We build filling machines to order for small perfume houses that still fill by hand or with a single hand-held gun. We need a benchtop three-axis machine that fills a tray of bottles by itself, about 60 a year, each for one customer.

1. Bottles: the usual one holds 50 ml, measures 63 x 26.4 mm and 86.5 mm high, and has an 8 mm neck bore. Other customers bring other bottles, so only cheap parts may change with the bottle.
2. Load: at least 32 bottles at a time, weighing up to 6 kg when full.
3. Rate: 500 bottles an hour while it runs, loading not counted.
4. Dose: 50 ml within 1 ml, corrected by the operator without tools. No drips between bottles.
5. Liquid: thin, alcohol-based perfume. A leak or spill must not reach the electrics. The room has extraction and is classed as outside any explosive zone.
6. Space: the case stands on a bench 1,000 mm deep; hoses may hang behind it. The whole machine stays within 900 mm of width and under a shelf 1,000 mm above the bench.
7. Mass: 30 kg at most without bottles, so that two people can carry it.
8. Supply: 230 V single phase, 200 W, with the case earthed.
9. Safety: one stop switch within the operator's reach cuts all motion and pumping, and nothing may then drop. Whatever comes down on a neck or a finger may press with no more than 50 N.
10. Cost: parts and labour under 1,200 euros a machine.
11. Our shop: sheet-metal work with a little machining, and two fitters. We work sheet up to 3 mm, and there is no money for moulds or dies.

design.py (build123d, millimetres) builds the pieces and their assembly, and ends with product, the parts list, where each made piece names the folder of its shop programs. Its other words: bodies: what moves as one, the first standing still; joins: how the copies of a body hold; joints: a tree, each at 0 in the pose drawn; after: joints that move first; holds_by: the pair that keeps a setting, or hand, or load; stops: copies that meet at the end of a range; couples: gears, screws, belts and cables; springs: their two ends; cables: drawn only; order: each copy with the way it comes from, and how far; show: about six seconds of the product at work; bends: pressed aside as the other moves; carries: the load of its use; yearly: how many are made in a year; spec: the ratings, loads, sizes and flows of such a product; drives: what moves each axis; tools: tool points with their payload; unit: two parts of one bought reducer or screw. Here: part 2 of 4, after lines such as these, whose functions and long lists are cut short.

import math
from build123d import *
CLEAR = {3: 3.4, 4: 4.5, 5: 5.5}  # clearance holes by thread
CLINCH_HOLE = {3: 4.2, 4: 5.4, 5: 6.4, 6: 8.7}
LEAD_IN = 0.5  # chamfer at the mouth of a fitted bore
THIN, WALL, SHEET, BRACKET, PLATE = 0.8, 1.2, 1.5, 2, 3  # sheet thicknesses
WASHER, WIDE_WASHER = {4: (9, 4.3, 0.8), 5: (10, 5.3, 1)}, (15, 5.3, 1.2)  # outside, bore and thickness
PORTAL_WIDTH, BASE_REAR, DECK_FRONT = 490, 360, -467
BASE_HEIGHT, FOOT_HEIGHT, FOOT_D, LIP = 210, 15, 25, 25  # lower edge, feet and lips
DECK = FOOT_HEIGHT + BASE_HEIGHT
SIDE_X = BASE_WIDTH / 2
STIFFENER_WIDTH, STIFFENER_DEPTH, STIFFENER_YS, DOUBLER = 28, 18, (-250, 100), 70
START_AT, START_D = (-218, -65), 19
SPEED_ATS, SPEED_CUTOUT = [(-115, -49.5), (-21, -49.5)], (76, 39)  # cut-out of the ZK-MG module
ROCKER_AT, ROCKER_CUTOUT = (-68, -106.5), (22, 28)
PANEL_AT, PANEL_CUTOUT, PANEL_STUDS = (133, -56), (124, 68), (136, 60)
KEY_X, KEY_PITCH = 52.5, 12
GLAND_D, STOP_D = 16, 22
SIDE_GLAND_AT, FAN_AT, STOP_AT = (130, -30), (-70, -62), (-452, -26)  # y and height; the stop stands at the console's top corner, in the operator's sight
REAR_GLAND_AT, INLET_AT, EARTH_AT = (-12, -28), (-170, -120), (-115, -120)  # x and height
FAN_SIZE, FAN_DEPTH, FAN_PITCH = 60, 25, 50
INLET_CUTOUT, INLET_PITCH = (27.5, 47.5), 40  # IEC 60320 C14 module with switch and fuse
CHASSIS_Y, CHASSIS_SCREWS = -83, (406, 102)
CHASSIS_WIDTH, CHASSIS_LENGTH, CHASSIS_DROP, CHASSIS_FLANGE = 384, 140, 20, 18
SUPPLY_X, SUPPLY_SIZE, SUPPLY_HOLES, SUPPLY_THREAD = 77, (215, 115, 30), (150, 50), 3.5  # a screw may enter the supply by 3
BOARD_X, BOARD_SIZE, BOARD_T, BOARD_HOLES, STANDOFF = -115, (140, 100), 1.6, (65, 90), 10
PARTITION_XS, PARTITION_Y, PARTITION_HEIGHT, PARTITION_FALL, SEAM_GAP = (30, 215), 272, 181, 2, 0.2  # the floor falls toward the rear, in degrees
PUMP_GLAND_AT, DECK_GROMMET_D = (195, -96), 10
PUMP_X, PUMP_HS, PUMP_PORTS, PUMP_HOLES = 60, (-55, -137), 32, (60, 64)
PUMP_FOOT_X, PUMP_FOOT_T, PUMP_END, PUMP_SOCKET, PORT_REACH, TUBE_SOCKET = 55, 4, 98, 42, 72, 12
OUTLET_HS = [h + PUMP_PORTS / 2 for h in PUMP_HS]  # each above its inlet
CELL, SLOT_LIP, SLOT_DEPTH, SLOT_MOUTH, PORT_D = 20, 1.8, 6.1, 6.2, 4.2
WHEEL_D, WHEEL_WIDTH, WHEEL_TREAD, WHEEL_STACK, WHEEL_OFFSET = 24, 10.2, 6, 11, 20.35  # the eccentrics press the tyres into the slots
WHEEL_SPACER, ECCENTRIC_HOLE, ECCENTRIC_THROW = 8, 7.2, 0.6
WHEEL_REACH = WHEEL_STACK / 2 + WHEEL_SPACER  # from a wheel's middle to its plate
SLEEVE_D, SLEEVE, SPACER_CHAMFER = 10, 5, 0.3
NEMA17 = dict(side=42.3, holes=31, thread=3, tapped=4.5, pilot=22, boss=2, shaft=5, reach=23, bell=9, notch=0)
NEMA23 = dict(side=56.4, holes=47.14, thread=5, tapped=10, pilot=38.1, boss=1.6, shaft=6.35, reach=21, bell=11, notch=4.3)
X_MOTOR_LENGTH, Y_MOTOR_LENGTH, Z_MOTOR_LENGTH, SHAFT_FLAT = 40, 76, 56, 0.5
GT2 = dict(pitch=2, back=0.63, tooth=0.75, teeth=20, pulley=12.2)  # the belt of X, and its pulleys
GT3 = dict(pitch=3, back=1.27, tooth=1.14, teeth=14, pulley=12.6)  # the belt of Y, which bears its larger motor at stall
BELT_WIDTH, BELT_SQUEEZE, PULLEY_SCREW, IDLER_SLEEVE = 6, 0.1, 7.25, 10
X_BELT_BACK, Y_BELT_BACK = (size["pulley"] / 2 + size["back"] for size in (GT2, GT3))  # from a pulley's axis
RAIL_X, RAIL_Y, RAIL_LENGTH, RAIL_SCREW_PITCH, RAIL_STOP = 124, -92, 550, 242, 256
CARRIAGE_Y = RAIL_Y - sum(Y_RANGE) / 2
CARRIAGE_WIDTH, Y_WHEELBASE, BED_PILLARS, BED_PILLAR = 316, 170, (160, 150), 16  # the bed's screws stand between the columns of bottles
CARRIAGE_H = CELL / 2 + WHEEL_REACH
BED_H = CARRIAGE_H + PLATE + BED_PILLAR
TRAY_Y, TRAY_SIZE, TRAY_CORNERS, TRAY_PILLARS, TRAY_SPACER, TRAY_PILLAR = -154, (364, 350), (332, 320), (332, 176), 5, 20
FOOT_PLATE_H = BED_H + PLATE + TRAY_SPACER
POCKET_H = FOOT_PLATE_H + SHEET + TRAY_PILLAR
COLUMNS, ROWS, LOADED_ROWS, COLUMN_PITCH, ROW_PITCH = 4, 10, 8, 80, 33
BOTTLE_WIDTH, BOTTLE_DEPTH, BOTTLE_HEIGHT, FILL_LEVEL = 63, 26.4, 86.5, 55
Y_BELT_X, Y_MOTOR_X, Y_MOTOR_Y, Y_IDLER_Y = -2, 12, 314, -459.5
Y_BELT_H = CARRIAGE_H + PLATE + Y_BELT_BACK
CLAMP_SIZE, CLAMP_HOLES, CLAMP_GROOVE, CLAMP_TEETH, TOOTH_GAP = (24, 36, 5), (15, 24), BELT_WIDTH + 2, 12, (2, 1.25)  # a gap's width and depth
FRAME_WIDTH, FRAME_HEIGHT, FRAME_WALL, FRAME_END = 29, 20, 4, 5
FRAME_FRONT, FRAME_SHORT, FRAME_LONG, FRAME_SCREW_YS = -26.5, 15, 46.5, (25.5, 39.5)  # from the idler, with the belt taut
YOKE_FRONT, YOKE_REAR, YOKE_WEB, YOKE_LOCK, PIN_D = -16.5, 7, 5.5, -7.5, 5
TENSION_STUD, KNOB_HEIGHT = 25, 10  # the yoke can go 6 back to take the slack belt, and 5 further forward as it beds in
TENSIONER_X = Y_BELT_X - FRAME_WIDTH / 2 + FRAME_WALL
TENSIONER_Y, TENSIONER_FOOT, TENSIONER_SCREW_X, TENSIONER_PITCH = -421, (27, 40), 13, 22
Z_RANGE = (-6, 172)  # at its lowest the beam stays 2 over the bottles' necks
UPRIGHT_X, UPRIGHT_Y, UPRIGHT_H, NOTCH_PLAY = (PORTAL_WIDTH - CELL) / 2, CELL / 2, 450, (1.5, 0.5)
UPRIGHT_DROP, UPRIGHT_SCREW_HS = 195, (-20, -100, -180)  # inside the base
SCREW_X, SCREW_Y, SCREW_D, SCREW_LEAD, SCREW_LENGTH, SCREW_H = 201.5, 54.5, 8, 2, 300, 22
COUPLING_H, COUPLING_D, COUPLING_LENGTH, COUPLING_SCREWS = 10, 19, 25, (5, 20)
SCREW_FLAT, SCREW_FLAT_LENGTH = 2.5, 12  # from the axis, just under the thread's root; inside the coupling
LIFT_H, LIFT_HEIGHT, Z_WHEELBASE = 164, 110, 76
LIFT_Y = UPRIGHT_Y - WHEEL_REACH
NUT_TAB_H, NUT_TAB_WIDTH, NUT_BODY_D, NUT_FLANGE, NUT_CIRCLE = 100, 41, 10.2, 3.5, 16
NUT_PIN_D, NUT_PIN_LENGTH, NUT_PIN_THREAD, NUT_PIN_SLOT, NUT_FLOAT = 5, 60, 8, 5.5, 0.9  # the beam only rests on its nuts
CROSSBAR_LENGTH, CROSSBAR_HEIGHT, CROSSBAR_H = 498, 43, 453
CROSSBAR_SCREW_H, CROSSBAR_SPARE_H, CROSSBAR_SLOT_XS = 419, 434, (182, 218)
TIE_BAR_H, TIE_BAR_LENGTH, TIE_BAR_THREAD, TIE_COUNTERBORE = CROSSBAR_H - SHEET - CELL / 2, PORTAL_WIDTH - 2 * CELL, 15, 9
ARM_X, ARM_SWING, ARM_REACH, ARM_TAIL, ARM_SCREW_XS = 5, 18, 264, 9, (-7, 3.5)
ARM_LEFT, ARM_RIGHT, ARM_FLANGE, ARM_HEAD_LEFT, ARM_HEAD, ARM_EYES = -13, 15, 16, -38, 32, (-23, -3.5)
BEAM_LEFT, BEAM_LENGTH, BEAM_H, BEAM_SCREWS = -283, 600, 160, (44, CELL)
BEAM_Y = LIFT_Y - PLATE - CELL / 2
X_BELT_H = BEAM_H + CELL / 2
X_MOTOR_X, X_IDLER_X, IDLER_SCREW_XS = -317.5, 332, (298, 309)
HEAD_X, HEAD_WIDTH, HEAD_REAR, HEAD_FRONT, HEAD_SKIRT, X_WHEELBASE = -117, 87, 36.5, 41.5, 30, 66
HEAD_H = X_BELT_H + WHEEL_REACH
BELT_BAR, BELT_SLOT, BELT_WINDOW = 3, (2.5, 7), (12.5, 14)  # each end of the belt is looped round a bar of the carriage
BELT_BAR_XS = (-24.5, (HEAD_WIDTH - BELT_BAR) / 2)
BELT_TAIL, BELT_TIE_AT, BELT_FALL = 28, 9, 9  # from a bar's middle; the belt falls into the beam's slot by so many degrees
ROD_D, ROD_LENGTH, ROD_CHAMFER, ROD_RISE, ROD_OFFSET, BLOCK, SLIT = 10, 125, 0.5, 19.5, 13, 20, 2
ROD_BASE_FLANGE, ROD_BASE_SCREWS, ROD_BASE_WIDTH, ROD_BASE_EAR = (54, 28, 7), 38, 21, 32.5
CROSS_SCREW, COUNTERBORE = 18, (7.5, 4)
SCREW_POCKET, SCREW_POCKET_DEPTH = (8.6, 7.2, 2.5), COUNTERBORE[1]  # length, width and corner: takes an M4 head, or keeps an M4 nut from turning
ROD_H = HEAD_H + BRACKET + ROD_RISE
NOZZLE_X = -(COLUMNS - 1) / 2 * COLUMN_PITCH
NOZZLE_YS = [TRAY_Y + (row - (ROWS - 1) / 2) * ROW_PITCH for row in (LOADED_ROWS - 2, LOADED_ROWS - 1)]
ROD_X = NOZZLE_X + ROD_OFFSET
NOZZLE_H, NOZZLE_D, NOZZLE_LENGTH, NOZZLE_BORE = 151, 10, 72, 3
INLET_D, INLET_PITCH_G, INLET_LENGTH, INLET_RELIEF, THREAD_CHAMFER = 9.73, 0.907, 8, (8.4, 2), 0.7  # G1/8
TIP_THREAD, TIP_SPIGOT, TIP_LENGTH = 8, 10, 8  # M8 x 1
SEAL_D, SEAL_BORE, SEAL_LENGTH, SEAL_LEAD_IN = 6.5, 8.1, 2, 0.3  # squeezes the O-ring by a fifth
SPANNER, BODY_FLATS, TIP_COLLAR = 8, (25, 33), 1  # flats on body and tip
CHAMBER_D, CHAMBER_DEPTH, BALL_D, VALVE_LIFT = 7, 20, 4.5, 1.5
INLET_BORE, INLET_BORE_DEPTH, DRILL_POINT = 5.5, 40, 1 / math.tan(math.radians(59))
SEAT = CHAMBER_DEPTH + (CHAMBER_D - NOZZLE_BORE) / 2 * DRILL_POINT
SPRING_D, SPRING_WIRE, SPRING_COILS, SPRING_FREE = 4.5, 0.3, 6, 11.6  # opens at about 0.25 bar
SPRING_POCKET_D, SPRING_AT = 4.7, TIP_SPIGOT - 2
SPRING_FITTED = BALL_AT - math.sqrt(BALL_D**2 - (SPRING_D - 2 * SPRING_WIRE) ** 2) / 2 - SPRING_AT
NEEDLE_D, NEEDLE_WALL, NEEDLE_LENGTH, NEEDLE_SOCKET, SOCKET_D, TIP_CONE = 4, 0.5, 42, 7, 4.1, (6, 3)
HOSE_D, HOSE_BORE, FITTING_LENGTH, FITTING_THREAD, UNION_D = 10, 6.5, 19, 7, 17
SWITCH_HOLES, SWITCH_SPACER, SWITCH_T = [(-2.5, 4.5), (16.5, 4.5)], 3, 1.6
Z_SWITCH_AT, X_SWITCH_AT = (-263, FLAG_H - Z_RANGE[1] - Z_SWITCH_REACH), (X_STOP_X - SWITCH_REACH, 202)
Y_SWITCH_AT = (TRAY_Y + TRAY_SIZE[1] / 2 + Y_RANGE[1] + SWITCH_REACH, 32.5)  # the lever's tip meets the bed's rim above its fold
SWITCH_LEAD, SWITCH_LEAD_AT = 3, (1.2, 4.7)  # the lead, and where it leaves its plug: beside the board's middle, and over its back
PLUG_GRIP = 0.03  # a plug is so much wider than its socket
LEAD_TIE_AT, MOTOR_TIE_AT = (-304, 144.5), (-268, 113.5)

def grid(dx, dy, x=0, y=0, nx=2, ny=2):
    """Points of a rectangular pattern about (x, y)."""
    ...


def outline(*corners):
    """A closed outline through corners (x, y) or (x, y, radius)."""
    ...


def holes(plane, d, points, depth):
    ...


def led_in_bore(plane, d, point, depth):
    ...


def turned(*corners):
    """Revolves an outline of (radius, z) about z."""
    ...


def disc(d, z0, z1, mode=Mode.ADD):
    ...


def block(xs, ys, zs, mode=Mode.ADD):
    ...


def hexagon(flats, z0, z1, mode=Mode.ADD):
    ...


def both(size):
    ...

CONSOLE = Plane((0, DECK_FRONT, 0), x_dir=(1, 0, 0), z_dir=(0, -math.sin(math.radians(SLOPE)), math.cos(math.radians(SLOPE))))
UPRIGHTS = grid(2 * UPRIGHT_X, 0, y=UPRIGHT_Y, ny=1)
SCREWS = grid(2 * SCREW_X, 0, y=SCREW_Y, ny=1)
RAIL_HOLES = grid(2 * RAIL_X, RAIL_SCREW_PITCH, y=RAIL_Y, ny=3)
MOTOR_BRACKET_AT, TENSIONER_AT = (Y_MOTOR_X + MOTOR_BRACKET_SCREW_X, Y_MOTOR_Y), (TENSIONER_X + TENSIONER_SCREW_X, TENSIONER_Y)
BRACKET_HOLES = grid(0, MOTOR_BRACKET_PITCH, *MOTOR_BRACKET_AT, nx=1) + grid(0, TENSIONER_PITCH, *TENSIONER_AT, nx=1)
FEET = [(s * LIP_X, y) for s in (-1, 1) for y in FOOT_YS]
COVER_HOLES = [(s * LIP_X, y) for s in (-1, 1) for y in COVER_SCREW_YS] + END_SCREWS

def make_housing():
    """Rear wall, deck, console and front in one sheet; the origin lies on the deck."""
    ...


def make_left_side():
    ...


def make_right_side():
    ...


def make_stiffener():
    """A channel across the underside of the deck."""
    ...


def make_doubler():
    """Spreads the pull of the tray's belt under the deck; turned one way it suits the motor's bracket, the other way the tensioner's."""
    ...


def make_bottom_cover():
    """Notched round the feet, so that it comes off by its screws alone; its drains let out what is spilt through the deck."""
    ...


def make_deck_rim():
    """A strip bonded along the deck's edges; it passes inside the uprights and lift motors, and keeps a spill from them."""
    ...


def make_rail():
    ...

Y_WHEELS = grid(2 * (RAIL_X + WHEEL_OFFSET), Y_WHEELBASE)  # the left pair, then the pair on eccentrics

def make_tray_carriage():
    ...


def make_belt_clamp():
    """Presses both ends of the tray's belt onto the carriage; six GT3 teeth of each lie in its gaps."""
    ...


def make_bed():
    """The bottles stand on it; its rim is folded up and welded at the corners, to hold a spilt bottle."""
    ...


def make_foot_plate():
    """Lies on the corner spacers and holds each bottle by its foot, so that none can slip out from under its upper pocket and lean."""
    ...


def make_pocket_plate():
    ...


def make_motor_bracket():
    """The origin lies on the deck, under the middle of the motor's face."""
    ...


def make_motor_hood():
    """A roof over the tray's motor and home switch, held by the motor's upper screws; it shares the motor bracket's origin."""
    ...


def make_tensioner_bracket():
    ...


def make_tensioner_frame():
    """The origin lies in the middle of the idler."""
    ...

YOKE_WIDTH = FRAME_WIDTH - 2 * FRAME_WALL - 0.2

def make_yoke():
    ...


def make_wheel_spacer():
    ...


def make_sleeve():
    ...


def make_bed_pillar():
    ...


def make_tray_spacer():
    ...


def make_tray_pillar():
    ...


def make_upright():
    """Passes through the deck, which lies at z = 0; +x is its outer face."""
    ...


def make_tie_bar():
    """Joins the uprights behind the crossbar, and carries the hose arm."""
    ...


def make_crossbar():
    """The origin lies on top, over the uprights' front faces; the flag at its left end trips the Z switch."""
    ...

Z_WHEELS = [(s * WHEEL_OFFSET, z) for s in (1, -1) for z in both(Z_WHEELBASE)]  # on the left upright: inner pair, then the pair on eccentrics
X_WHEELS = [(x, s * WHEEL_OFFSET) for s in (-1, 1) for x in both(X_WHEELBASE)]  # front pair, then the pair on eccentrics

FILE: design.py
def make_cross_clamp():
    """Its right half grips the rod, its left half a nozzle; the nozzle's screw may go in from either side."""
    bore, end = ROD_OFFSET / 2, CROSS_SCREW + BLOCK / 2
    with BuildPart() as clamp:
        for plane, hand, mode in ((Plane.XY, 1, Mode.ADD), (Plane.XZ, -1, Mode.INTERSECT)):
            with BuildSketch(plane):
                with Locations((-hand * BLOCK / 2, 0)):
                    SlotOverall(2 * end + BLOCK, BLOCK)
            extrude(amount=BLOCK / 2, both=True, mode=mode)
        led_in_bore(Plane.XZ.offset(BLOCK / 2), ROD_D, (bore, 0), BLOCK)
        led_in_bore(Plane.XY.offset(BLOCK / 2), NOZZLE_D, (-bore, 0), BLOCK)
        with Locations((CROSS_SCREW, 0, BLOCK / 2)):
            CounterBoreHole(CLEAR[4] / 2, COUNTERBORE[0] / 2, COUNTERBORE[1], BLOCK)
        holes(Plane.XZ, CLEAR[4], [(-CROSS_SCREW, 0)], BLOCK)
        with BuildSketch(Plane.XZ.offset(BLOCK / 2)), Locations((-CROSS_SCREW, 0)):
            RectangleRounded(*SCREW_POCKET)
        extrude(amount=-SCREW_POCKET_DEPTH, mode=Mode.SUBTRACT)
        block((bore, end), both(BLOCK), both(SLIT), Mode.SUBTRACT)
        block((-end, -bore), both(SLIT), both(BLOCK), Mode.SUBTRACT)
    return clamp.part


def make_nozzle_rod():
    with BuildPart() as rod:
        disc(ROD_D, 0, ROD_LENGTH)
        chamfer(rod.edges().filter_by(GeomType.CIRCLE), ROD_CHAMFER)
    return rod.part


def spanner_flats(zs):
    with GridLocations(SPANNER + NOZZLE_D, 0, 2, 1):
        block(both(NOZZLE_D), both(NOZZLE_D), zs, Mode.SUBTRACT)


def make_nozzle_body():
    """G1/8 above; below, the chamber of the drip valve with its seat, closed by the tip."""
    r, top, shoulder = NOZZLE_D / 2, NOZZLE_LENGTH, NOZZLE_LENGTH - INLET_LENGTH
    neck, start, step = INLET_RELIEF[0] / 2, shoulder + INLET_RELIEF[1], top - INLET_BORE_DEPTH
    with BuildPart() as body:
        turned((SEAL_BORE / 2, SEAL_LEAD_IN), (SEAL_BORE / 2 + SEAL_LEAD_IN, 0), (r - 0.2, 0), (r, 0.2), (r, shoulder), (neck, shoulder), (neck, start), (INLET_D / 2, start),
               (INLET_D / 2, top - THREAD_CHAMFER), (INLET_D / 2 - THREAD_CHAMFER, top), (INLET_BORE / 2, top), (INLET_BORE / 2, step),
               (NOZZLE_BORE / 2, step - (INLET_BORE - NOZZLE_BORE) / 2 * DRILL_POINT), (NOZZLE_BORE / 2, SEAT), (CHAMBER_D / 2, CHAMBER_DEPTH),
               (CHAMBER_D / 2, TIP_SPIGOT + 3), (TIP_THREAD / 2, TIP_SPIGOT + 3), (TIP_THREAD / 2, SEAL_LENGTH), (SEAL_BORE / 2, SEAL_LENGTH))
        spanner_flats(BODY_FLATS)
    return body.part


def make_nozzle_tip():
    """M8 x 1 spigot with the O-ring's groove and the spring's pocket; the needle is furnace-brazed into the cone."""
    r, socket, bore = NOZZLE_D / 2, SOCKET_D / 2, NEEDLE_D / 2 - NEEDLE_WALL
    with BuildPart() as tip:
        turned((socket, -TIP_LENGTH), (TIP_CONE[0] / 2, -TIP_LENGTH), (r, TIP_CONE[1] - TIP_LENGTH), (r, 0), (SEAL_D / 2, 0), (SEAL_D / 2, SEAL_LENGTH),
               (TIP_THREAD / 2, SEAL_LENGTH), (TIP_THREAD / 2, TIP_SPIGOT - THREAD_CHAMFER), (TIP_THREAD / 2 - THREAD_CHAMFER, TIP_SPIGOT),
               (SPRING_POCKET_D / 2, TIP_SPIGOT), (SPRING_POCKET_D / 2, SPRING_AT), (bore, SPRING_AT), (bore, NEEDLE_SOCKET - TIP_LENGTH), (socket, NEEDLE_SOCKET - TIP_LENGTH))
        spanner_flats((-TIP_LENGTH, -TIP_COLLAR))
    return tip.part


def make_tube(d, bore, length):
    with BuildPart() as tube:
        disc(d, 0, length)
        Hole(bore / 2)
    return tube.part


def make_needle():
    return make_tube(NEEDLE_D, NEEDLE_D - 2 * NEEDLE_WALL, NEEDLE_LENGTH)


def make_valve_spring():
    return make_tube(SPRING_D, SPRING_D - 2 * SPRING_WIRE, SPRING_FITTED)


# ---------------------------------------------------------------- standard parts
def make_button_screw(d, length):
    """ISO 7380."""
    head, high, key = {3: (5.7, 1.65, 2), 4: (7.6, 2.2, 2.5), 5: (9.5, 2.75, 3)}[d]
    with BuildPart() as screw:
        with BuildSketch(Plane.XZ):
            with BuildLine():
                Polyline((0.2 * head, high), (0, high), (0, -length), (0.38 * d, -length), (d / 2, 0.12 * d - length), (d / 2, 0), (head / 2, 0), (head / 2, 0.15 * high))
                RadiusArc((head / 2, 0.15 * high), (0.2 * head, high), -0.55 * head)
            make_face()
        revolve(axis=Axis.Z)
        hexagon(key, 0.4 * high, high, Mode.SUBTRACT)
    return screw.part


def make_cap_screw(d, length):
    """ISO 4762."""
    head, key = {3: (5.5, 2.5), 4: (7, 3), 5: (8.5, 4)}[d]
    with BuildPart() as screw:
        turned((0, -length), (0.38 * d, -length), (d / 2, 0.12 * d - length), (d / 2, 0), (0.475 * head, 0), (head / 2, 0.025 * head), (head / 2, 0.9 * d), (0.45 * head, d), (0, d))
        hexagon(key, 0.45 * d, d, Mode.SUBTRACT)
    return screw.part


def make_set_screw(d, length):
    """ISO 4026."""
    with BuildPart() as screw:
        turned((0, -length), (0.38 * d, -length), (d / 2, 0.12 * d - length), (d / 2, 0), (0, 0))
        hexagon(d / 2, -0.45 * d, 0, Mode.SUBTRACT)
    return screw.part


def make_hex_nut(d, flats, high, collar=0):
    with BuildPart() as nut:
        hexagon(flats, 0, high)
        corner = flats * 0.58
        revolve(Plane.XZ * outline((0, 0), (flats / 2, 0), (corner, 0.06 * flats), (corner, high - 0.06 * flats), (flats / 2, high), (0, high)), Axis.Z, mode=Mode.INTERSECT)
        if collar:
            turned((0, high), (0.47 * flats, high), (0.4 * flats, high + collar), (0, high + collar))
        Hole(d / 2)
    return nut.part


def make_lock_nut(d):
    """ISO 10511."""
    return make_hex_nut(d, *{3: (5.5, 2.4, 1.6), 4: (7, 3.2, 1.8), 5: (8, 4.7, 1.5)}[d])


def make_clinch_nut(d):
    body, high = {3: (6.3, 1.5), 4: (7.9, 2), 5: (8.7, 2), 6: (11, 4)}[d]
    with BuildPart() as nut:
        disc(body, 0, high)
        disc(CLINCH_HOLE[d], -0.9, 0)
        Hole(d / 2)
    return nut.part


def make_pin(d, length):
    with BuildPart() as pin:
        disc(d, 0, length)
        chamfer(pin.edges().filter_by(GeomType.CIRCLE).sort_by(Axis.Z)[-1], 0.1 * d)
    return pin.part


def make_t_nut():
    """M5 nut of the 20-series slot; z = 0 is the extrusion's face and x runs along the slot."""
    half = [(2.9, -1), (2.9, -SLOT_LIP), (4.75, -SLOT_LIP), (4.75, -3.6), (3, -5.3)]
    with BuildPart() as nut:
        extrude(Plane.YZ * outline(*half, *[(-y, z) for y, z in half[::-1]]), 5, both=True)
        Hole(2.5)
    return nut.part


def make_ball():
    with BuildPart() as ball:
        Sphere(BALL_D / 2)
    return ball.part


def make_o_ring():
    with BuildPart() as ring:
        Torus(SEAL_D / 2 + 0.5, 0.5)
    return ring.part


# ---------------------------------------------------------------- bought running gear and drives
def make_tyre():
    r, side, tread = WHEEL_D / 2, WHEEL_WIDTH / 2, WHEEL_TREAD / 2
    half = [(7, 0.5), (7.97, 0.5), (7.97, side), (r - side + tread, side), (r, tread)]
    with BuildPart() as tyre:
        turned(*half, *[(x, -z) for x, z in half[::-1]])
    return tyre.part


def make_bearing_outer():
    """Outer ring of the 625 bearing, with its shields."""
    with BuildPart() as ring:
        turned((4.27, 0.3), (6.7, 0.3), (6.7, 0), (8, 0), (8, 5), (6.7, 5), (6.7, 4.7), (4.27, 4.7))
    return ring.part


def make_eccentric():
    """The bore lies on z, hexagon and spigot to one side of it."""
    with BuildPart() as eccentric:
        with BuildSketch(Plane.XY.offset(1)):
            with Locations((ECCENTRIC_THROW, 0)):
                RegularPolygon(5, 6, major_radius=False)
        extrude(amount=WHEEL_SPACER - 1)
        disc(8, 0, 1)
        with Locations((ECCENTRIC_THROW, 0)):
            disc(ECCENTRIC_HOLE - 0.2, WHEEL_SPACER, WHEEL_SPACER + 1.8)
        Hole(2.55)
    return eccentric.part


def motor_section(size, corner):
    with BuildSketch() as section:
        Rectangle(size["side"], size["side"])
        chamfer(section.vertices(), corner)
    return section.sketch


def motor_waist(size):
    """Section behind the flange: its corners are notched round the fixing holes, or else chamfered."""
    if not size["notch"]:
        return motor_section(size, 0.13 * size["side"])
    with BuildSketch() as section:
        Rectangle(size["side"], size["side"])
        with GridLocations(size["side"], size["side"], 2, 2):
            width = size["side"] - size["holes"] + 2 * size["notch"]
            RectangleRounded(width, width, size["notch"], mode=Mode.SUBTRACT)
    return section.sketch


def tie_bolts(size):
    return grid(0.64 * size["side"], 0.64 * size["side"])


def make_motor_frame(size, length):
    """Both end bells and their tie bolts; the face lies on z = 0."""
    with BuildPart() as frame:
        extrude(motor_section(size, 3), -size["bell"])
        extrude(Plane.XY.offset(-length) * motor_waist(size), size["bell"])
        with Locations(*tie_bolts(size)):
            disc(3, size["bell"] - length, -size["bell"])
        disc(size["pilot"], 0, size["boss"])
        disc(size["shaft"] + 0.1, 3 - length, size["boss"], Mode.SUBTRACT)
        holes(Plane.XY, size["thread"], grid(size["holes"], size["holes"]), size["tapped"])
    return frame.part


def make_stator(size, length):
    with BuildPart() as stator:
        extrude(Plane.XY.offset(-size["bell"]) * motor_waist(size), 2 * size["bell"] - length)
        holes(Plane.XY, 0.62 * size["side"], [(0, 0)], length)
        holes(Plane.XY, 3, tie_bolts(size), length)
    return stator.part


def make_rotor(size, length):
    """The shaft's flat looks along +x."""
    with BuildPart() as rotor:
        disc(size["shaft"], 4 - length, size["reach"])
        disc(0.62 * size["side"] - 0.4, size["bell"] + 0.1 - length, -size["bell"] - 0.1)
        block((size["shaft"] / 2 - SHAFT_FLAT, size["shaft"]), both(size["shaft"]), (size["reach"] - 17, size["reach"]), Mode.SUBTRACT)
    return rotor.part


def make_motor_socket():
    """Keyed four-pole socket of a motor; its mouth looks along +z."""
    with BuildPart() as socket:
        block(both(14), both(6), (0, 6))
        block(both(12), both(4.2), (1, 6), Mode.SUBTRACT)
        block(both(5), (0, 3), (3, 6), Mode.SUBTRACT)
    return socket.part


def make_motor_plug():
    with BuildPart() as plug:
        block(both(12 + PLUG_GRIP), both(4.2), (1, 9))
        block(both(5), (0, 3), (3, 9))  # key
    return plug.part


def toothed_drum(size, flange):
    """The teeth for that belt between two flanges."""
    groove = 0.275 * size["pitch"]
    with BuildSketch() as teeth:
        Circle(size["pulley"] / 2)
        with PolarLocations(size["pulley"] / 2 - size["tooth"] + groove, size["teeth"]):
            Circle(groove, mode=Mode.SUBTRACT)
    extrude(teeth.sketch, 3.5, both=True)
    disc(flange, -4.5, -3.5)
    disc(flange, 3.5, 4.5)


def make_pulley(size, bore):
    with BuildPart() as pulley:
        toothed_drum(size, 16)
        disc(16, 3.5, 11)
        Hole(bore / 2)
        holes(Plane.YZ.offset(8), 3, [(0, PULLEY_SCREW)], 8)
    return pulley.part


def make_idler(size):
    with BuildPart() as idler:
        toothed_drum(size, 18)
        Hole(3.55)
    return idler.part


def make_idler_race():
    with BuildPart() as race:
        disc(7, *both(IDLER_SLEEVE))
        Hole(2.51)
    return race.part


def make_belt(size, centres):
    """Runs along x from the pulley on the origin."""
    with BuildPart() as belt:
        with BuildSketch():
            with Locations((centres / 2, 0)):
                SlotCenterToCenter(centres, size["pulley"] + 2 * size["back"])
                SlotCenterToCenter(centres, size["pulley"], mode=Mode.SUBTRACT)
        extrude(amount=BELT_WIDTH / 2, both=True)
    return belt.part


BELT_DOUBLED = 2 * GT2["back"] + GT2["tooth"]  # folded back with its teeth in mesh


def make_belt_end():
    """An end of the X belt, over its teeth: up out of the beam's slot, round the carriage's bar on the origin, and back under itself."""
    t, fall, band = GT2["back"] + GT2["tooth"], math.tan(math.radians(BELT_FALL)), X_BELT_BACK - WHEEL_REACH - BRACKET / 2
    a, b, half, meet = BELT_BAR / 2, BRACKET / 2, BELT_DOUBLED / 2, BELT_TIE_AT - 2.5
    top, under = [(x, half - x * fall) for x in (meet, (half - band) / fall)], [(x, -half - x * fall) for x in (BELT_TAIL, meet)]
    with BuildPart() as end:
        with BuildSketch(Plane.XZ):
            add(outline((-a - t, b + t, t), (a + 0.5, b + t, t), *top, ((half - t - band) / fall, band), (BELT_TAIL, half - t - BELT_TAIL * fall), *under,
                        (a, -b - t), (-a - t, -b - t, t)))
            add(outline((-a, -b), (a, -b), (meet - 1, (1 - meet) * fall), (a, b), (-a, b)), mode=Mode.SUBTRACT)
        extrude(amount=BELT_WIDTH / 2, both=True)
    return end.part


def make_tension_knob():
    """Turns on the yoke's stud, which may pass right through it."""
    with BuildPart() as knob:
        with BuildSketch():
            Circle(13)
            with PolarLocations(14, 10):
                Circle(2.5, mode=Mode.SUBTRACT)
        extrude(amount=KNOB_HEIGHT)
        chamfer(knob.faces().sort_by(Axis.Z)[-1].edges(), 0.6)
        Hole(2.5)
    return knob.part


def make_coupling():
    with BuildPart() as coupling:
        disc(COUPLING_D, 0, COUPLING_LENGTH)
        chamfer(coupling.edges().filter_by(GeomType.CIRCLE), 0.5)
        Hole(NEMA23["shaft"] / 2)
        disc(SCREW_D, SCREW_H - COUPLING_H, COUPLING_LENGTH, Mode.SUBTRACT)
        holes(Plane.YZ.offset(COUPLING_D / 2), 4, [(0, z) for z in COUPLING_SCREWS], COUPLING_D / 2)
    return coupling.part


def make_lead_screw():
    """The flat at its foot looks along +x, and takes the coupling's set screw."""
    with BuildPart() as screw:
        add(make_pin(SCREW_D, SCREW_LENGTH))
        block((SCREW_FLAT, SCREW_D), both(SCREW_D), (0, SCREW_FLAT_LENGTH), Mode.SUBTRACT)
    return screw.part


def make_lead_nut():
    """The flange's underside lies on z = 0."""
    with BuildPart() as nut:
        disc(22, 0, NUT_FLANGE)
        disc(NUT_BODY_D, -10, NUT_FLANGE + 1.5)
        Hole(SCREW_D / 2 + 0.03)
        with PolarLocations(NUT_CIRCLE / 2, 4):
            Hole(CLEAR[3] / 2)
    return nut.part


def make_nut_pin():
    """A round M3 spacer on the lead nut's flange: it keeps the nut from turning, and slides in the tab's slot if the beam is held up."""
    with BuildPart() as pin:
        disc(NUT_PIN_D, 0, NUT_PIN_LENGTH)
        chamfer(pin.edges().filter_by(GeomType.CIRCLE).sort_by(Axis.Z)[-1], LEAD_IN)
        for z in (0, NUT_PIN_LENGTH):
            holes(Plane.XY.offset(z), 3, [(0, 0)], NUT_PIN_THREAD)
    return pin.part


# ---------------------------------------------------------------- bought electrics
def make_switch_board():
    with BuildPart() as board:
        block(both(40), both(16), (0, SWITCH_T))
        holes(Plane.XY, 3.2, SWITCH_HOLES, SWITCH_T)
    return board.part


def make_switch_body():
    with BuildPart() as body:
        block((0.6, 13.4), (2, 8.2), (SWITCH_T, 7.4))
        add(make_switch_lever(), mode=Mode.SUBTRACT)
    return body.part


def make_switch_lever():
    with BuildPart() as lever:
        extrude(Plane.XY.offset(2.5) * outline((1.6, 5), (1.9, 5), (1.9, 8.3), (18, 11.7), (18, 12), (1.6, 8.55)), 4)
    return lever.part


def make_switch_socket():
    """Keyed socket; its mouth looks along -x."""
    with BuildPart() as socket:
        block((-20, -10), (-7.5, 5), (SWITCH_T, 7.6))
        add(make_switch_plug(0), mode=Mode.SUBTRACT)
    return socket.part


def make_switch_plug(grip=PLUG_GRIP):
    with BuildPart() as plug:
        block((-23, -13), (-6.5 - grip / 2, 4 + grip / 2), (SWITCH_T + 1, 6.8))
        block((-23, -14), (-3.5, 1), (6.8, 7.6))  # key
    return plug.part


def snap_in_case(bezel, cutout, depth):
    """A bezel on the panel, a box behind it, and a sprung catch at each end."""
    w, h = cutout[0] - 0.4, cutout[1] - 0.4
    with BuildSketch() as face:
        RectangleRounded(*bezel, 1.5)
    extrude(face.sketch, 3)
    block(both(w), both(h), (-depth, 0))
    for s in (-1, 1):
        block((s * (w / 2 - 2.2), s * (w / 2 - 1)), both(10), (-depth + 3, 0), Mode.SUBTRACT)
        extrude(Plane.XZ * outline((s * w / 2, -WALL), (s * (w / 2 + 0.7), -WALL), (s * w / 2, -7)), 4, both=True)


SPEED_DISPLAY_AT, SPEED_KNOB_AT = (-8.5, -1), (24, -4)


def make_speed_controller():
    with BuildPart() as case:
        snap_in_case((79, 43), SPEED_CUTOUT, 24)
        block(both(68), both(31), (2, 3), Mode.SUBTRACT)
        with Locations((SPEED_KNOB_AT[0], 11)):
            disc(5, 2, 3.5)  # run lamp
        block((-14, 14), (-17, -7), (-32, -24))  # terminals
    return case.part


def make_speed_display():
    with BuildPart() as display:
        block(both(38), both(20), (2, 2.8))
    return display.part


def make_speed_knob():
    with BuildPart() as knob:
        with BuildSketch(Plane.XY.offset(2)):
            Circle(7)
            with PolarLocations(7.5, 12):
                Circle(1, mode=Mode.SUBTRACT)
        extrude(amount=10)
    return knob.part


def make_rocker_case():
    with BuildPart() as case:
        snap_in_case((25, 32), ROCKER_CUTOUT, 18)
        with GridLocations(10.6, 0, 2, 1):
            block(both(9.4), both(22.4), (0, 3), Mode.SUBTRACT)
        with GridLocations(10, 12, 2, 2):
            block(both(6.3), both(0.8), (-27, -18))  # tabs
    return case.part


def make_rocker():
    with BuildPart() as rocker:
        extrude(Plane.YZ * outline((-11, 0), (11, 0), (11, 3.5), (0, 4), (-11, 7)), 4.5, both=True)
    return rocker.part


def make_panel_case():
    with BuildPart() as case:
        with BuildSketch():
            RectangleRounded(146, 80, 2)
        extrude(amount=8)
        chamfer(case.faces().sort_by(Axis.Z)[-1].edges(), 1)
        block(both(125), (-40, 37), (6.5, 8), Mode.SUBTRACT)
        block(both(PANEL_CUTOUT[0] - 1), both(PANEL_CUTOUT[1] - 1), (-32, 0))
        with GridLocations(*PANEL_STUDS, 2, 2):
            disc(3, -7, 0)
        block((-30, -16), (-24, -16), (-38, -32))  # socket
    return case.part


LCD_AT, LCD_SIZE = (-3, -4), (65, 15)


def make_panel_face():
    with BuildPart() as face:
        block(both(125), (-40, 37), (6.5, 8))
        with Locations(LCD_AT):
            block(both(88), both(38), (7.4, 8), Mode.SUBTRACT)
            block(both(LCD_SIZE[0]), both(LCD_SIZE[1]), (6.5, 8), Mode.SUBTRACT)
    return face.part


def make_panel_display():
    with BuildPart() as display:
        block(both(LCD_SIZE[0]), both(LCD_SIZE[1]), (6.5, 7.2))
    return display.part


def make_key():
    with BuildPart() as key:
        with BuildSketch():
            RectangleRounded(10, 8.5, 2.5)
        extrude(amount=1)
    return key.part


def make_arrow_key():
    with BuildPart() as key:
        extrude(outline((-6.5, -4, 1.2), (6.5, -4, 1.2), (0, 5.5, 1.2)), 1)
    return key.part


def make_start_button():
    r = START_D / 2
    with BuildPart() as button:
        turned((0, -28), (r - 2, -28), (r - 2, -16), (r, -16), (r, 0), (11, 0), (11, 1), (9, 2.5), (7.5, 2.5), (7.5, 1), (6.8, 1), (6.8, 2.5), (0, 2.8))
    return button.part


def make_stop_button():
    r = STOP_D / 2
    with BuildPart() as button:
        turned((0, -40), (r - 1, -40), (r - 1, -14), (r, -14), (r, 0), (14.5, 0), (14.5, 7), (8, 7), (8, 13), (16, 15), (16, 22, 3), (0, 25))
    return button.part


def make_gland():
    """M16 x 1.5."""
    with BuildPart() as gland:
        turned((0, -8), (8, -8), (8, 0), (7.6, 0), (7.6, 5.5), (10.6, 5.5), (10.6, 19), (7.6, 25), (0, 25))
        hexagon(19, 0, 3.5)
        Hole(4.8)
    return gland.part


def make_deck_grommet():
    """Its membrane closes round the Y switch's lead."""
    bore, r, rim = SWITCH_LEAD / 2, DECK_GROMMET_D / 2, DECK_GROMMET_D / 2 + 1
    with BuildPart() as grommet:
        turned((bore, -WALL - 2), (rim, -WALL - 2, 1.5), (rim, -WALL), (r, -WALL), (r, 0), (rim, 0), (rim, 2, 1.5), (bore, 2))
    return grommet.part


def make_inlet():
    with BuildPart() as inlet:
        with BuildSketch():
            RectangleRounded(48, 58, 5)
        extrude(amount=3)
        block(both(INLET_CUTOUT[0] - 0.5), both(INLET_CUTOUT[1] - 0.5), (-20, 0))
        extrude(Plane.XY.offset(3) * outline((-12, -21), (12, -21), (12, -10), (7, -5), (-7, -5), (-12, -10)), -17, mode=Mode.SUBTRACT)
        with Locations((-7, -14), (0, -11), (7, -14)):
            block(both(2), both(4), (-14, 0))  # pins
        block(both(20), (-3, 6), (3, 4))  # fuse drawer
        extrude(Plane.XZ.offset(-15.5) * outline((-8, 3), (8, 3), (8, 7), (0, 4.5), (-8, 4)), 5.5, both=True)  # switch
        holes(Plane.XY, CLEAR[3], grid(INLET_PITCH, 0, ny=1), 3)
    return inlet.part


def make_supply():
    """Its base lies on z = 0, its terminals at -x."""
    length, width, height = SUPPLY_SIZE
    with BuildPart() as supply:
        block(both(length), both(width), (0, height))
        block((-length / 2, 20 - length / 2), both(width - 4), (8, height), Mode.SUBTRACT)
        with Locations((10 - length / 2, 0)):
            block(both(14), both(88), (8, 18))
            with GridLocations(0, 9.5, 1, 10):
                block(both(14), both(1.2), (8, 23))
        with Locations((20, 0)), GridLocations(12, 0, 13, 1):
            block(both(4), both(80), (height - 1, height), Mode.SUBTRACT)
        holes(Plane.XY, 4, grid(*SUPPLY_HOLES), SUPPLY_THREAD)
    return supply.part


def make_fan():
    with BuildPart() as fan:
        with BuildSketch():
            RectangleRounded(FAN_SIZE, FAN_SIZE, 4)
            Circle(FAN_SIZE / 2 - 1.5, mode=Mode.SUBTRACT)
        extrude(amount=FAN_DEPTH)
        disc(26, 3, FAN_DEPTH)
        with PolarLocations(21, 4, start_angle=45):
            block(both(18), both(3), (FAN_DEPTH - 2, FAN_DEPTH))
        with PolarLocations(19.5, 7), Locations((0, 0, 12)):
            Box(15, 15, 1, rotation=(50, 0, 0))
        holes(Plane.XY, CLEAR[4], grid(FAN_PITCH, FAN_PITCH), FAN_DEPTH)
    return fan.part


# ---------------------------------------------------------------- bought fluid parts, feet and bottles
def make_pump():
    """Its foot lies on z = 0; the push-in ports look along +z, the motor's socket along +x."""
    with BuildPart() as pump:
        with BuildSketch():
            with Locations((PUMP_FOOT_X, 0)):
                RectangleRounded(PUMP_HOLES[0] + 14, PUMP_HOLES[1] + 14, 5)
        extrude(amount=PUMP_FOOT_T)
        block((25, 85), both(24), (PUMP_FOOT_T, 14))
        with BuildSketch(Plane.YZ.offset(-18)):
            with Locations((0, 31)):
                RectangleRounded(54, 52, 8)
        extrude(amount=38)
        with Locations(Plane.YZ), Locations((0, 31)):
            disc(42, 20, PUMP_END)
        with Locations(Plane.YZ.offset(PUMP_END)), Locations((0, PUMP_SOCKET)):
            block(both(12), both(9), (0, 8))
            add(make_pump_plug(0), mode=Mode.SUBTRACT)
        with GridLocations(0, PUMP_PORTS, 1, 2):
            disc(17, 50, PORT_REACH)
            disc(HOSE_D, PORT_REACH - TUBE_SOCKET, PORT_REACH, Mode.SUBTRACT)
            disc(HOSE_BORE, 30, PORT_REACH, Mode.SUBTRACT)
        block(both(HOSE_BORE), both(PUMP_PORTS), (30, 38), Mode.SUBTRACT)
        holes(Plane.XY, CLEAR[4], grid(*PUMP_HOLES, PUMP_FOOT_X), PUMP_FOOT_T)
    return pump.part


def make_pump_plug(grip=PLUG_GRIP):
    with BuildPart() as plug:
        block(both(9 + grip), both(6), (1, 14))
        block(both(3), (0, 4.5), (3, 14))  # key
    return plug.part


def make_hose_fitting():
    """G1/8 female below, which seats on its own washer before it reaches the nozzle's shoulder; push-in socket for 10 mm tube above, its collet sunk in the cap."""
    with BuildPart() as fitting:
        turned((INLET_D / 2, 0), (10, 0, 1), (10, FITTING_LENGTH, 2), (6.5, FITTING_LENGTH), (6.5, FITTING_LENGTH - 2), (HOSE_D / 2, FITTING_LENGTH - 2),
               (HOSE_D / 2, FITTING_THREAD + 2), (HOSE_BORE / 2, FITTING_THREAD + 2), (HOSE_BORE / 2, FITTING_THREAD), (INLET_D / 2, FITTING_THREAD))
    return fitting.part


def make_hose_union():
    with BuildPart() as union:
        disc(UNION_D, -18, 18)
        fillet(union.edges().filter_by(GeomType.CIRCLE), 2)
        Hole(HOSE_D / 2)
    return union.part


def make_tie(loop, head, width):
    """A cable tie drawn tight round that outline, with its head at that point."""
    with BuildPart() as tie:
        with BuildSketch():
            add(loop)
            offset(amount=1)
            with Locations(head):
                Rectangle(5, 4.5)
            add(loop, mode=Mode.SUBTRACT)
        extrude(amount=width / 2, both=True)
    return tie.part


def make_hose_tie():
    return make_tie(SlotCenterToCenter(HOSE_D, HOSE_D), (HOSE_D + 2.5, 0), 3)


def make_arm_tie():
    """Round the arm, the hose union and the other hose."""
    left = ARM_LEFT - 2.5
    loop = outline((left, 0, 2), (ARM_RIGHT, 0, 2 * PLATE), (ARM_RIGHT, 16.5, 0.5), (3.1, 20.7, UNION_D / 2), (left, 11.5, HOSE_D / 2))
    return make_tie(loop, (-1, 21.5), 4)


def make_plate_tie(leads):
    """Through a plate and round its edge, with so much width of leads."""
    reach = PLATE + leads
    return make_tie(outline((0, -0.5, 0.5), (0, -4.5), (reach, -4.5, 1.5), (reach, -0.5, 1.5)), (reach + 2.5, -2.5), 2.5)


def make_loop_tie():
    """Round the leads of the beam's two switches."""
    return make_tie(SlotCenterToCenter(SWITCH_LEAD, SWITCH_LEAD), (SWITCH_LEAD + 2.5, 0), 2.5)


def make_belt_tie():
    """Keeps the teeth of a folded belt end in mesh."""
    return make_tie(RectangleRounded(BELT_WIDTH, BELT_DOUBLED, 0.1), (0, BELT_DOUBLED / 2 + 2.25), 2.5)


def make_earth_lug():
    """Ring terminal; its barrel looks along -x."""
    with BuildPart() as lug:
        disc(8, 0, 0.8)
        block((-14, 0), both(4), (0, 0.8))
        block((-14, -8), both(4), (0, 4))
        Hole(2.15)
    return lug.part


def make_foot():
    with BuildPart() as foot:
        turned((0, -FOOT_HEIGHT), (FOOT_D / 2, -FOOT_HEIGHT, 2), (FOOT_D / 2, 0), (0, 0))
        disc(6, 0, 10)
    return foot.part


def make_filling(level):
    """The inside of a bottle, up to that level over its floor."""
    with BuildPart() as filling:
        with BuildSketch(Plane.XY.offset(5)):
            Ellipse(BOTTLE_WIDTH / 2 - 3, BOTTLE_DEPTH / 2 - 3)
        extrude(amount=level)
    return filling.part


def make_bottle():
    """50 ml flat oval perfume bottle with an FEA 15 crimp neck."""
    top = BOTTLE_HEIGHT
    with BuildPart() as bottle:
        with BuildSketch() as section:
            Ellipse(0.6 * BOTTLE_WIDTH, BOTTLE_DEPTH / 2)
            Rectangle(BOTTLE_WIDTH, 2 * BOTTLE_DEPTH, mode=Mode.INTERSECT)
            fillet(section.vertices().filter_by(lambda v: abs(v.Y) > 1), 6)
        extrude(amount=top)
        revolve(Plane.XZ * outline((0, 0), (33, 0), (33, top - 17, 8), (10, top - 11), (6.5, top - 9), (6.5, top - 4), (7.6, top - 4),
                                   (7.6, top, 1), (0, top)), Axis.Z, mode=Mode.INTERSECT)
        add(make_filling(top - 24), mode=Mode.SUBTRACT)
        disc(8, top / 2, top, Mode.SUBTRACT)
    return bottle.part


# ---------------------------------------------------------------- places
UP, DOWN, FRONT, BACK, LEFT, RIGHT = Rot(0, 0, 0), Rot(180, 0, 0), Rot(90, 0, 0), Rot(-90, 0, 0), Rot(0, -90, 0), Rot(0, 90, 0)
QUARTER, HALF = Rot(0, 0, 90), Rot(0, 0, 180)


def at(x, y, h, facing=UP):
    """A place h above the deck, with the piece's z looking that way."""
    return Pos(x, y, DECK + h) * facing


def level(points, h, facing=UP):
    return [at(x, y, h, facing) for x, y in points]


def console(point, out=0):
    return at(0, 0, 0) * CONSOLE.location * Pos(*point, out)


def lift(z):
    return Pos(0, 0, z)


def motor_socket(size, length, turn):
    return Rot(0, 0, turn) * Pos(0, -size["side"] / 2, size["bell"] / 2 - length) * FRONT


def set_screw(z, tip, length):
    return Pos(tip + length, 0, z) * RIGHT

# Each wheel's z looks toward the plate with the eccentrics, its x along the track; of each four the last two are adjustable.
TRAY_SEATS = [at(x, CARRIAGE_Y + y, CELL / 2, QUARTER) for x, y in Y_WHEELS]
LIFT_SEATS = [at(s * (UPRIGHT_X - x), UPRIGHT_Y, LIFT_H + z, BACK * Rot(0, 0, -90)) for s in (-1, 1) for x, z in Z_WHEELS]
HEAD_SEATS = [at(HEAD_X + x, BEAM_Y + y, X_BELT_H) for x, y in X_WHEELS]
SEATS = TRAY_SEATS + LIFT_SEATS + HEAD_SEATS
BEARINGS = [seat * lift(z) for seat in SEATS for z in (-WHEEL_STACK / 2, 0.5)]
STOP_SEATS = (level(grid(2 * RAIL_X, 2 * RAIL_STOP, y=RAIL_Y), CELL, QUARTER)
              + [at(x, CELL, LIFT_H + z + math.copysign(LIFT_HEIGHT + SLEEVE_D, z) / 2, BACK * QUARTER) for z in Z_RANGE for x, _ in UPRIGHTS])
OUTWARD = [(-1, LEFT), (1, RIGHT)]
UPRIGHT_SEATS = [at(s * PORTAL_WIDTH / 2, UPRIGHT_Y, h, facing) for s, facing in OUTWARD for h in UPRIGHT_SCREW_HS]
ARM_SEATS = [at(ARM_X + x, UPRIGHT_Y, TIE_BAR_H + CELL / 2) for x in ARM_SCREW_XS]
CROSSBAR_SEATS = [at(x, 0, CROSSBAR_SCREW_H, FRONT * QUARTER) for x, _ in UPRIGHTS]
BEAM_SEATS = [at(x, LIFT_Y - PLATE, h, BACK) for u, _ in UPRIGHTS for x, h in grid(*BEAM_SCREWS, u, BEAM_H)]
IDLER_SEATS = [at(x, BEAM_Y - CELL / 2, BEAM_H - CELL / 2, FRONT) for x in IDLER_SCREW_XS]
X_MOTOR, Y_MOTOR = at(X_MOTOR_X, LIFT_Y, X_BELT_H, FRONT), at(Y_MOTOR_X, Y_MOTOR_Y, Y_BELT_H, LEFT)
Z_MOTORS = level(SCREWS, -WALL, Rot(0, 0, -90))
X_SOCKET, Y_SOCKET = X_MOTOR * motor_socket(NEMA17, X_MOTOR_LENGTH, 0), Y_MOTOR * motor_socket(NEMA23, Y_MOTOR_LENGTH, 180)
Z_SOCKETS = [motor * motor_socket(NEMA23, Z_MOTOR_LENGTH, turn) for motor, turn in zip(Z_MOTORS, (180, 0))]
COUPLINGS = level(SCREWS, COUPLING_H, Rot(0, 0, -90))
X_PULLEY, Y_PULLEY = at(X_MOTOR_X, BEAM_Y, X_BELT_H, FRONT), at(Y_BELT_X, Y_MOTOR_Y, Y_BELT_H, RIGHT * HALF)
X_IDLER, Y_IDLER = at(X_IDLER_X, BEAM_Y, X_BELT_H, FRONT), at(Y_BELT_X, Y_IDLER_Y, Y_BELT_H, RIGHT)
TENSIONER = at(Y_BELT_X, Y_IDLER_Y, Y_BELT_H)
SWITCH_Y = LIFT_Y - PLATE - SWITCH_SPACER
SWITCHES = [at(X_SWITCH_AT[0], SWITCH_Y, X_SWITCH_AT[1], FRONT * Rot(0, 0, -90)), at(Z_SWITCH_AT[0], SWITCH_Y, Z_SWITCH_AT[1], FRONT),
            at(Y_MOTOR_X + SWITCH_SPACER, *Y_SWITCH_AT, RIGHT * HALF)]
BELT_ENDS = [at(HEAD_X + x, BEAM_Y, HEAD_H + BRACKET / 2, turn) for x, turn in zip(BELT_BAR_XS, (HALF, UP))]
LEAD_NUTS = level(SCREWS, NUT_TAB_H - NUT_FLANGE)
NUT_PINS = [nut * Pos(0, -NUT_CIRCLE / 2, 0) for nut in LEAD_NUTS]
ROD_BASE = at(ROD_X, BEAM_Y, HEAD_H + BRACKET)
CROSS_CLAMPS = [at(NOZZLE_X + ROD_OFFSET / 2, y, ROD_H) for y in NOZZLE_YS]
GRIP_SEATS = [clamp * Pos(CROSS_SCREW, 0, BLOCK / 2) for clamp in CROSS_CLAMPS] + [ROD_BASE * Pos(ROD_BASE_WIDTH / 2, 0, ROD_BASE_EAR) * RIGHT]
GRIP_BACKS = [seat * lift(-width) * DOWN for seat, width in zip(GRIP_SEATS, (BLOCK, BLOCK, ROD_BASE_WIDTH))]
POCKET_SEATS = [clamp * Pos(-CROSS_SCREW, SCREW_POCKET_DEPTH - BLOCK / 2, 0) * FRONT for clamp in CROSS_CLAMPS]
POCKET_BACKS = [clamp * Pos(-CROSS_SCREW, BLOCK / 2, 0) * BACK for clamp in CROSS_CLAMPS]
ROD_BASE_SEATS = [ROD_BASE * Pos(x, 0, ROD_BASE_FLANGE[2]) for x in both(ROD_BASE_SCREWS)]
SUPPLY_SEATS = level(grid(*SUPPLY_HOLES, SUPPLY_X, CHASSIS_Y), -CHASSIS_DROP)
NOZZLES = [at(NOZZLE_X, y, NOZZLE_H) for y in NOZZLE_YS]
ARM = at(ARM_X, UPRIGHT_Y, CROSSBAR_H, Rot(0, 0, ARM_SWING))
UNION_AT = (ARM_RIGHT - PLATE - UNION_D / 2, 30, PLATE + UNION_D / 2)
LEAD_TIE = at(LEAD_TIE_AT[0], LIFT_Y - PLATE, LEAD_TIE_AT[1], RIGHT * QUARTER)
MOTOR_TIE = at(MOTOR_TIE_AT[0], UPRIGHT_Y + WHEEL_REACH, MOTOR_TIE_AT[1], RIGHT * QUARTER)
BOTTLES = [at(x, y, BED_H + PLATE) for x, y in grid(COLUMN_PITCH, ROW_PITCH, 0, TRAY_Y - (ROWS - LOADED_ROWS) * ROW_PITCH / 2, COLUMNS, LOADED_ROWS)]
FILLED = BOTTLES[:LOADED_ROWS - 2] + BOTTLES[LOADED_ROWS:]
TRAY_CORNER_AT, TRAY_PILLAR_AT, BED_PILLAR_AT = (grid(*size, y=TRAY_Y) for size in (TRAY_CORNERS, TRAY_PILLARS, BED_PILLARS))
CLAMP_AT = grid(*CLAMP_HOLES, Y_BELT_X, CARRIAGE_Y)
BOARD_AT = grid(*BOARD_HOLES, BOARD_X, CHASSIS_Y, nx=3)
GLANDS = [at(-SIDE_X, *SIDE_GLAND_AT, LEFT), at(REAR_GLAND_AT[0], BASE_REAR, REAR_GLAND_AT[1], BACK),
          at(PUMP_GLAND_AT[0], PARTITION_Y, PUMP_GLAND_AT[1], FRONT)]
PUMPS = [at(PUMP_X, PARTITION_Y + WALL, h, BACK) for h in PUMP_HS]
PUMP_PLUGS = [pump * Plane.YZ.offset(PUMP_END).location * Pos(0, PUMP_SOCKET) for pump in PUMPS]
OUTLETS = [at(PUMP_X, PARTITION_Y + WALL + PORT_REACH, h, BACK) for h in OUTLET_HS]
STOP_BUTTON = at(SIDE_X, *STOP_AT, RIGHT)
INLET = at(INLET_AT[0], BASE_REAR, INLET_AT[1], BACK * HALF)
EARTH = at(EARTH_AT[0], BASE_REAR, EARTH_AT[1], FRONT * QUARTER)
PANEL = console(PANEL_AT)
KEYS = [PANEL * Pos(KEY_X, (1.5 - k) * KEY_PITCH, 8) for k in range(4)]
BEHIND_WALL = lift(-WALL) * DOWN
ON_WASHER = {d: lift(size[2]) for d, size in WASHER.items()}


def tie_at(x, y, h, way, across):
    way = Vector(way).normalized()
    return Plane((x, y, DECK + h), x_dir=Vector(across) - way * way.dot(Vector(across)), z_dir=way).location


HOSE_TIES = [tie_at(31, 385, 106, (-0.15, -0.35, 1), (1, 0, 0)), tie_at(-97, 277, 382, (0.05, -0.15, 1), (1, 0, 0)),
             tie_at(28, -68, 427, (0.1, -1, -0.45), (1, 0, 0)), tie_at(-86, -226, 425, (-1, 0.3, -0.25), (0, -1, -0.5)),
             tie_at(-127, -122, 334, (-0.3, 0.7, -1), (-0.7, -1, 0))]  # the hoses swing forward over the tray in a wide loop
LOOP_TIE = tie_at(-345, 52, 52, (0.3, -0.55, 1), (1, 0, 0))

if __name__ == "__main__":
    m3x6, m4x6, m4x10, m4x12, m5x8, m5x10 = (make_button_screw(*size) for size in ((3, 6), (4, 6), (4, 10), (4, 12), (5, 8), (5, 10)))
    cap3x8, m3_lock, m4_lock, m5_lock = make_cap_screw(3, 8), make_lock_nut(3), make_lock_nut(4), make_lock_nut(5)
    m4_washer, m5_washer, doubler = make_tube(*WASHER[4]), make_tube(*WASHER[5]), make_doubler()
    clinch4, t_nut, m16_nut = make_clinch_nut(4), make_t_nut(), make_hex_nut(GLAND_D, 19, 4)
    rail, upright, stiffener, bottle, sleeve, spacer = make_rail(), make_upright(), make_stiffener(), make_bottle(), make_sleeve(), make_wheel_spacer()
    tyre, outer, inner, shim, eccentric = make_tyre(), make_bearing_outer(), make_tube(8.5, 5, 5), make_tube(8, 5.1, 1), make_eccentric()
    race, socket, tie, perfume = make_idler_race(), make_motor_socket(), make_hose_tie(), make_filling(FILL_LEVEL)
    assembly = Compound(children=[
        at(0, 0, 0) * make_housing(),  # Housing-1
        at(-SIDE_X, 0, 0) * make_left_side(),  # Left side-1
        at(SIDE_X, 0, 0) * make_right_side(),  # Right side-1
        *[at(0, y, -WALL) * stiffener for y in STIFFENER_YS],  # Stiffener
        *[at(*p, -WALL - PLATE, turn) * doubler for p, turn in ((MOTOR_BRACKET_AT, UP), (TENSIONER_AT, QUARTER))],  # Doubler
        at(0, 0, -BASE_HEIGHT - THIN) * make_bottom_cover(),  # Bottom cover-1
        *[p * clinch4 for p in level(COVER_HOLES, WALL - BASE_HEIGHT)],  # Cover nut
        *[p * m4x6 for p in level(COVER_HOLES, -BASE_HEIGHT - THIN, DOWN)],  # Cover screw
        *[p * make_clinch_nut(6) for p in level(FEET, WALL - BASE_HEIGHT)],  # Foot nut
        *[p * make_foot() for p in level(FEET, -BASE_HEIGHT)],  # Foot
        *[p * clinch4 for p in level(RAIL_HOLES, -WALL, DOWN) + level(BRACKET_HOLES, -WALL - PLATE, DOWN)],  # Deck nut
        at(0, 0, 0) * make_deck_rim(),  # Deck rim-1

        *[at(x, RAIL_Y, CELL / 2) * rail for x in (-RAIL_X, RAIL_X)],  # Rail
        *[p * make_cap_screw(4, 20) for p in level(RAIL_HOLES, CELL - SLOT_DEPTH)],  # Rail screw
        *[p * t_nut for p in STOP_SEATS],  # Stop T-nut
        *[p * sleeve for p in STOP_SEATS + [X_IDLER * lift(IDLER_SLEEVE / 2)]],  # Sleeve
        *[p * lift(SLEEVE) * m5x10 for p in STOP_SEATS],  # Stop screw
        at(0, CARRIAGE_Y, CARRIAGE_H) * make_tray_carriage(),  # Tray carriage-1
        at(Y_BELT_X, CARRIAGE_Y, CARRIAGE_H + PLATE) * make_belt_clamp(),  # Belt clamp-1
        *[p * make_clinch_nut(3) for p in level(CLAMP_AT, CARRIAGE_H, DOWN)],  # Belt clamp nut
        *[p * make_cap_screw(3, 10) for p in level(CLAMP_AT, CARRIAGE_H + PLATE + CLAMP_SIZE[2])],  # Belt clamp screw
        *[p * make_clinch_nut(5) for p in level(BED_PILLAR_AT, CARRIAGE_H, DOWN)],  # Bed nut
        *[p * make_bed_pillar() for p in level(BED_PILLAR_AT, CARRIAGE_H + PLATE)],  # Bed pillar
        at(0, TRAY_Y, BED_H) * make_bed(),  # Bed-1
        *[p * make_cap_screw(5, 25) for p in level(BED_PILLAR_AT, BED_H + PLATE)],  # Bed screw
        *[p * clinch4 for p in level(TRAY_CORNER_AT, BED_H, DOWN)],  # Tray nut
        *[p * make_tray_spacer() for p in level(TRAY_CORNER_AT, BED_H + PLATE)],  # Tray spacer
        at(0, TRAY_Y, FOOT_PLATE_H) * make_foot_plate(),  # Foot plate-1
        *[p * m4x12 for p in level(TRAY_CORNER_AT, FOOT_PLATE_H + SHEET)],  # Tray screw
        *[p * make_tray_pillar() for p in level(TRAY_PILLAR_AT, FOOT_PLATE_H + SHEET)],  # Tray pillar
        at(0, TRAY_Y, POCKET_H) * make_pocket_plate(),  # Pocket plate-1
        *[p * m4x10 for p in level(TRAY_PILLAR_AT, FOOT_PLATE_H, DOWN)],  # Pillar screw
        *[p * make_cap_screw(4, 10) for p in level(TRAY_PILLAR_AT, POCKET_H + SHEET)],  # Pocket plate screw
        *[p * bottle for p in BOTTLES],  # Bottle
        *[p * perfume for p in FILLED],  # Perfume

        at(Y_MOTOR_X, Y_MOTOR_Y, 0) * make_motor_bracket(),  # Motor bracket-1
        at(Y_MOTOR_X, Y_MOTOR_Y, 0) * make_motor_hood(),  # Motor hood-1
        at(TENSIONER_X, TENSIONER_Y, 0) * make_tensioner_bracket(),  # Tensioner bracket-1
        *[p * m4x10 for p in level(BRACKET_HOLES, PLATE)],  # Bracket screw
        Y_MOTOR * make_motor_frame(NEMA23, Y_MOTOR_LENGTH),  # Y motor frame-1
        Y_MOTOR * make_stator(NEMA23, Y_MOTOR_LENGTH),  # Y stator-1
        Y_MOTOR * make_rotor(NEMA23, Y_MOTOR_LENGTH),  # Y rotor-1
        Y_SOCKET * socket,  # Y motor socket-1
        *[Y_MOTOR * Pos(x, y, PLATE + (WALL if x > 0 else 0)) * make_cap_screw(5, 10) for x, y in grid(NEMA23["holes"], NEMA23["holes"])],  # Y motor screw
        Y_PULLEY * make_pulley(GT3, NEMA23["shaft"]),  # Y pulley-1
        X_PULLEY * make_pulley(GT2, NEMA17["shaft"]),  # X pulley-1
        *[p * set_screw(PULLEY_SCREW, m["shaft"] / 2 - SHAFT_FLAT, 5) * make_set_screw(3, 5) for p, m in ((Y_PULLEY, NEMA23), (X_PULLEY, NEMA17))],  # Pulley screw
        at(Y_BELT_X, Y_MOTOR_Y, Y_BELT_H, RIGHT * Rot(0, 0, -90)) * make_belt(GT3, Y_MOTOR_Y - Y_IDLER_Y),  # Y belt-1
        TENSIONER * make_tensioner_frame(),  # Tensioner frame-1
        *[at(TENSIONER_X + PLATE, Y_IDLER_Y + y, Y_BELT_H, RIGHT) * clinch4 for y in FRAME_SCREW_YS],  # Tensioner nut
        *[TENSIONER * Pos(-FRAME_WIDTH / 2, y, 0) * LEFT * make_cap_screw(4, 10) for y in FRAME_SCREW_YS],  # Tensioner screw
        TENSIONER * make_yoke(),  # Yoke-1
        Y_IDLER * lift(-10) * make_pin(PIN_D, 20),  # Idler pin-1
        Y_IDLER * make_idler(GT3),  # Y idler-1
        Y_IDLER * race,  # Y idler race-1
        TENSIONER * Pos(0, YOKE_FRONT + YOKE_WEB - TENSION_STUD, 0) * FRONT * make_set_screw(5, TENSION_STUD),  # Tension stud-1
        TENSIONER * Pos(0, FRAME_FRONT, 0) * FRONT * make_tension_knob(),  # Tension knob-1
        TENSIONER * Pos(0, YOKE_LOCK, 0) * set_screw(0, YOKE_WIDTH / 2, 4) * make_set_screw(3, 4),  # Yoke lock screw-1

        *[at(x, y, 0, turn) * upright for (x, y), turn in zip(UPRIGHTS, (HALF, UP))],  # Upright
        *[p * t_nut for p in UPRIGHT_SEATS],  # Upright T-nut
        *[p * lift(WALL) * make_tube(*WIDE_WASHER) for p in UPRIGHT_SEATS],  # Upright washer
        *[p * lift(WALL + WIDE_WASHER[2]) * m5x8 for p in UPRIGHT_SEATS],  # Upright screw
        at(0, UPRIGHT_Y, TIE_BAR_H) * make_tie_bar(),  # Tie bar-1
        *[at(s * (PORTAL_WIDTH / 2 - SLOT_DEPTH), UPRIGHT_Y, TIE_BAR_H, facing) * make_cap_screw(5, 25) for s, facing in OUTWARD],  # Tie bar screw
        at(0, 0, CROSSBAR_H) * make_crossbar(),  # Crossbar-1
        *[p * t_nut for p in CROSSBAR_SEATS],  # Crossbar T-nut
        *[p * lift(SHEET) * m5_washer for p in CROSSBAR_SEATS],  # Crossbar washer
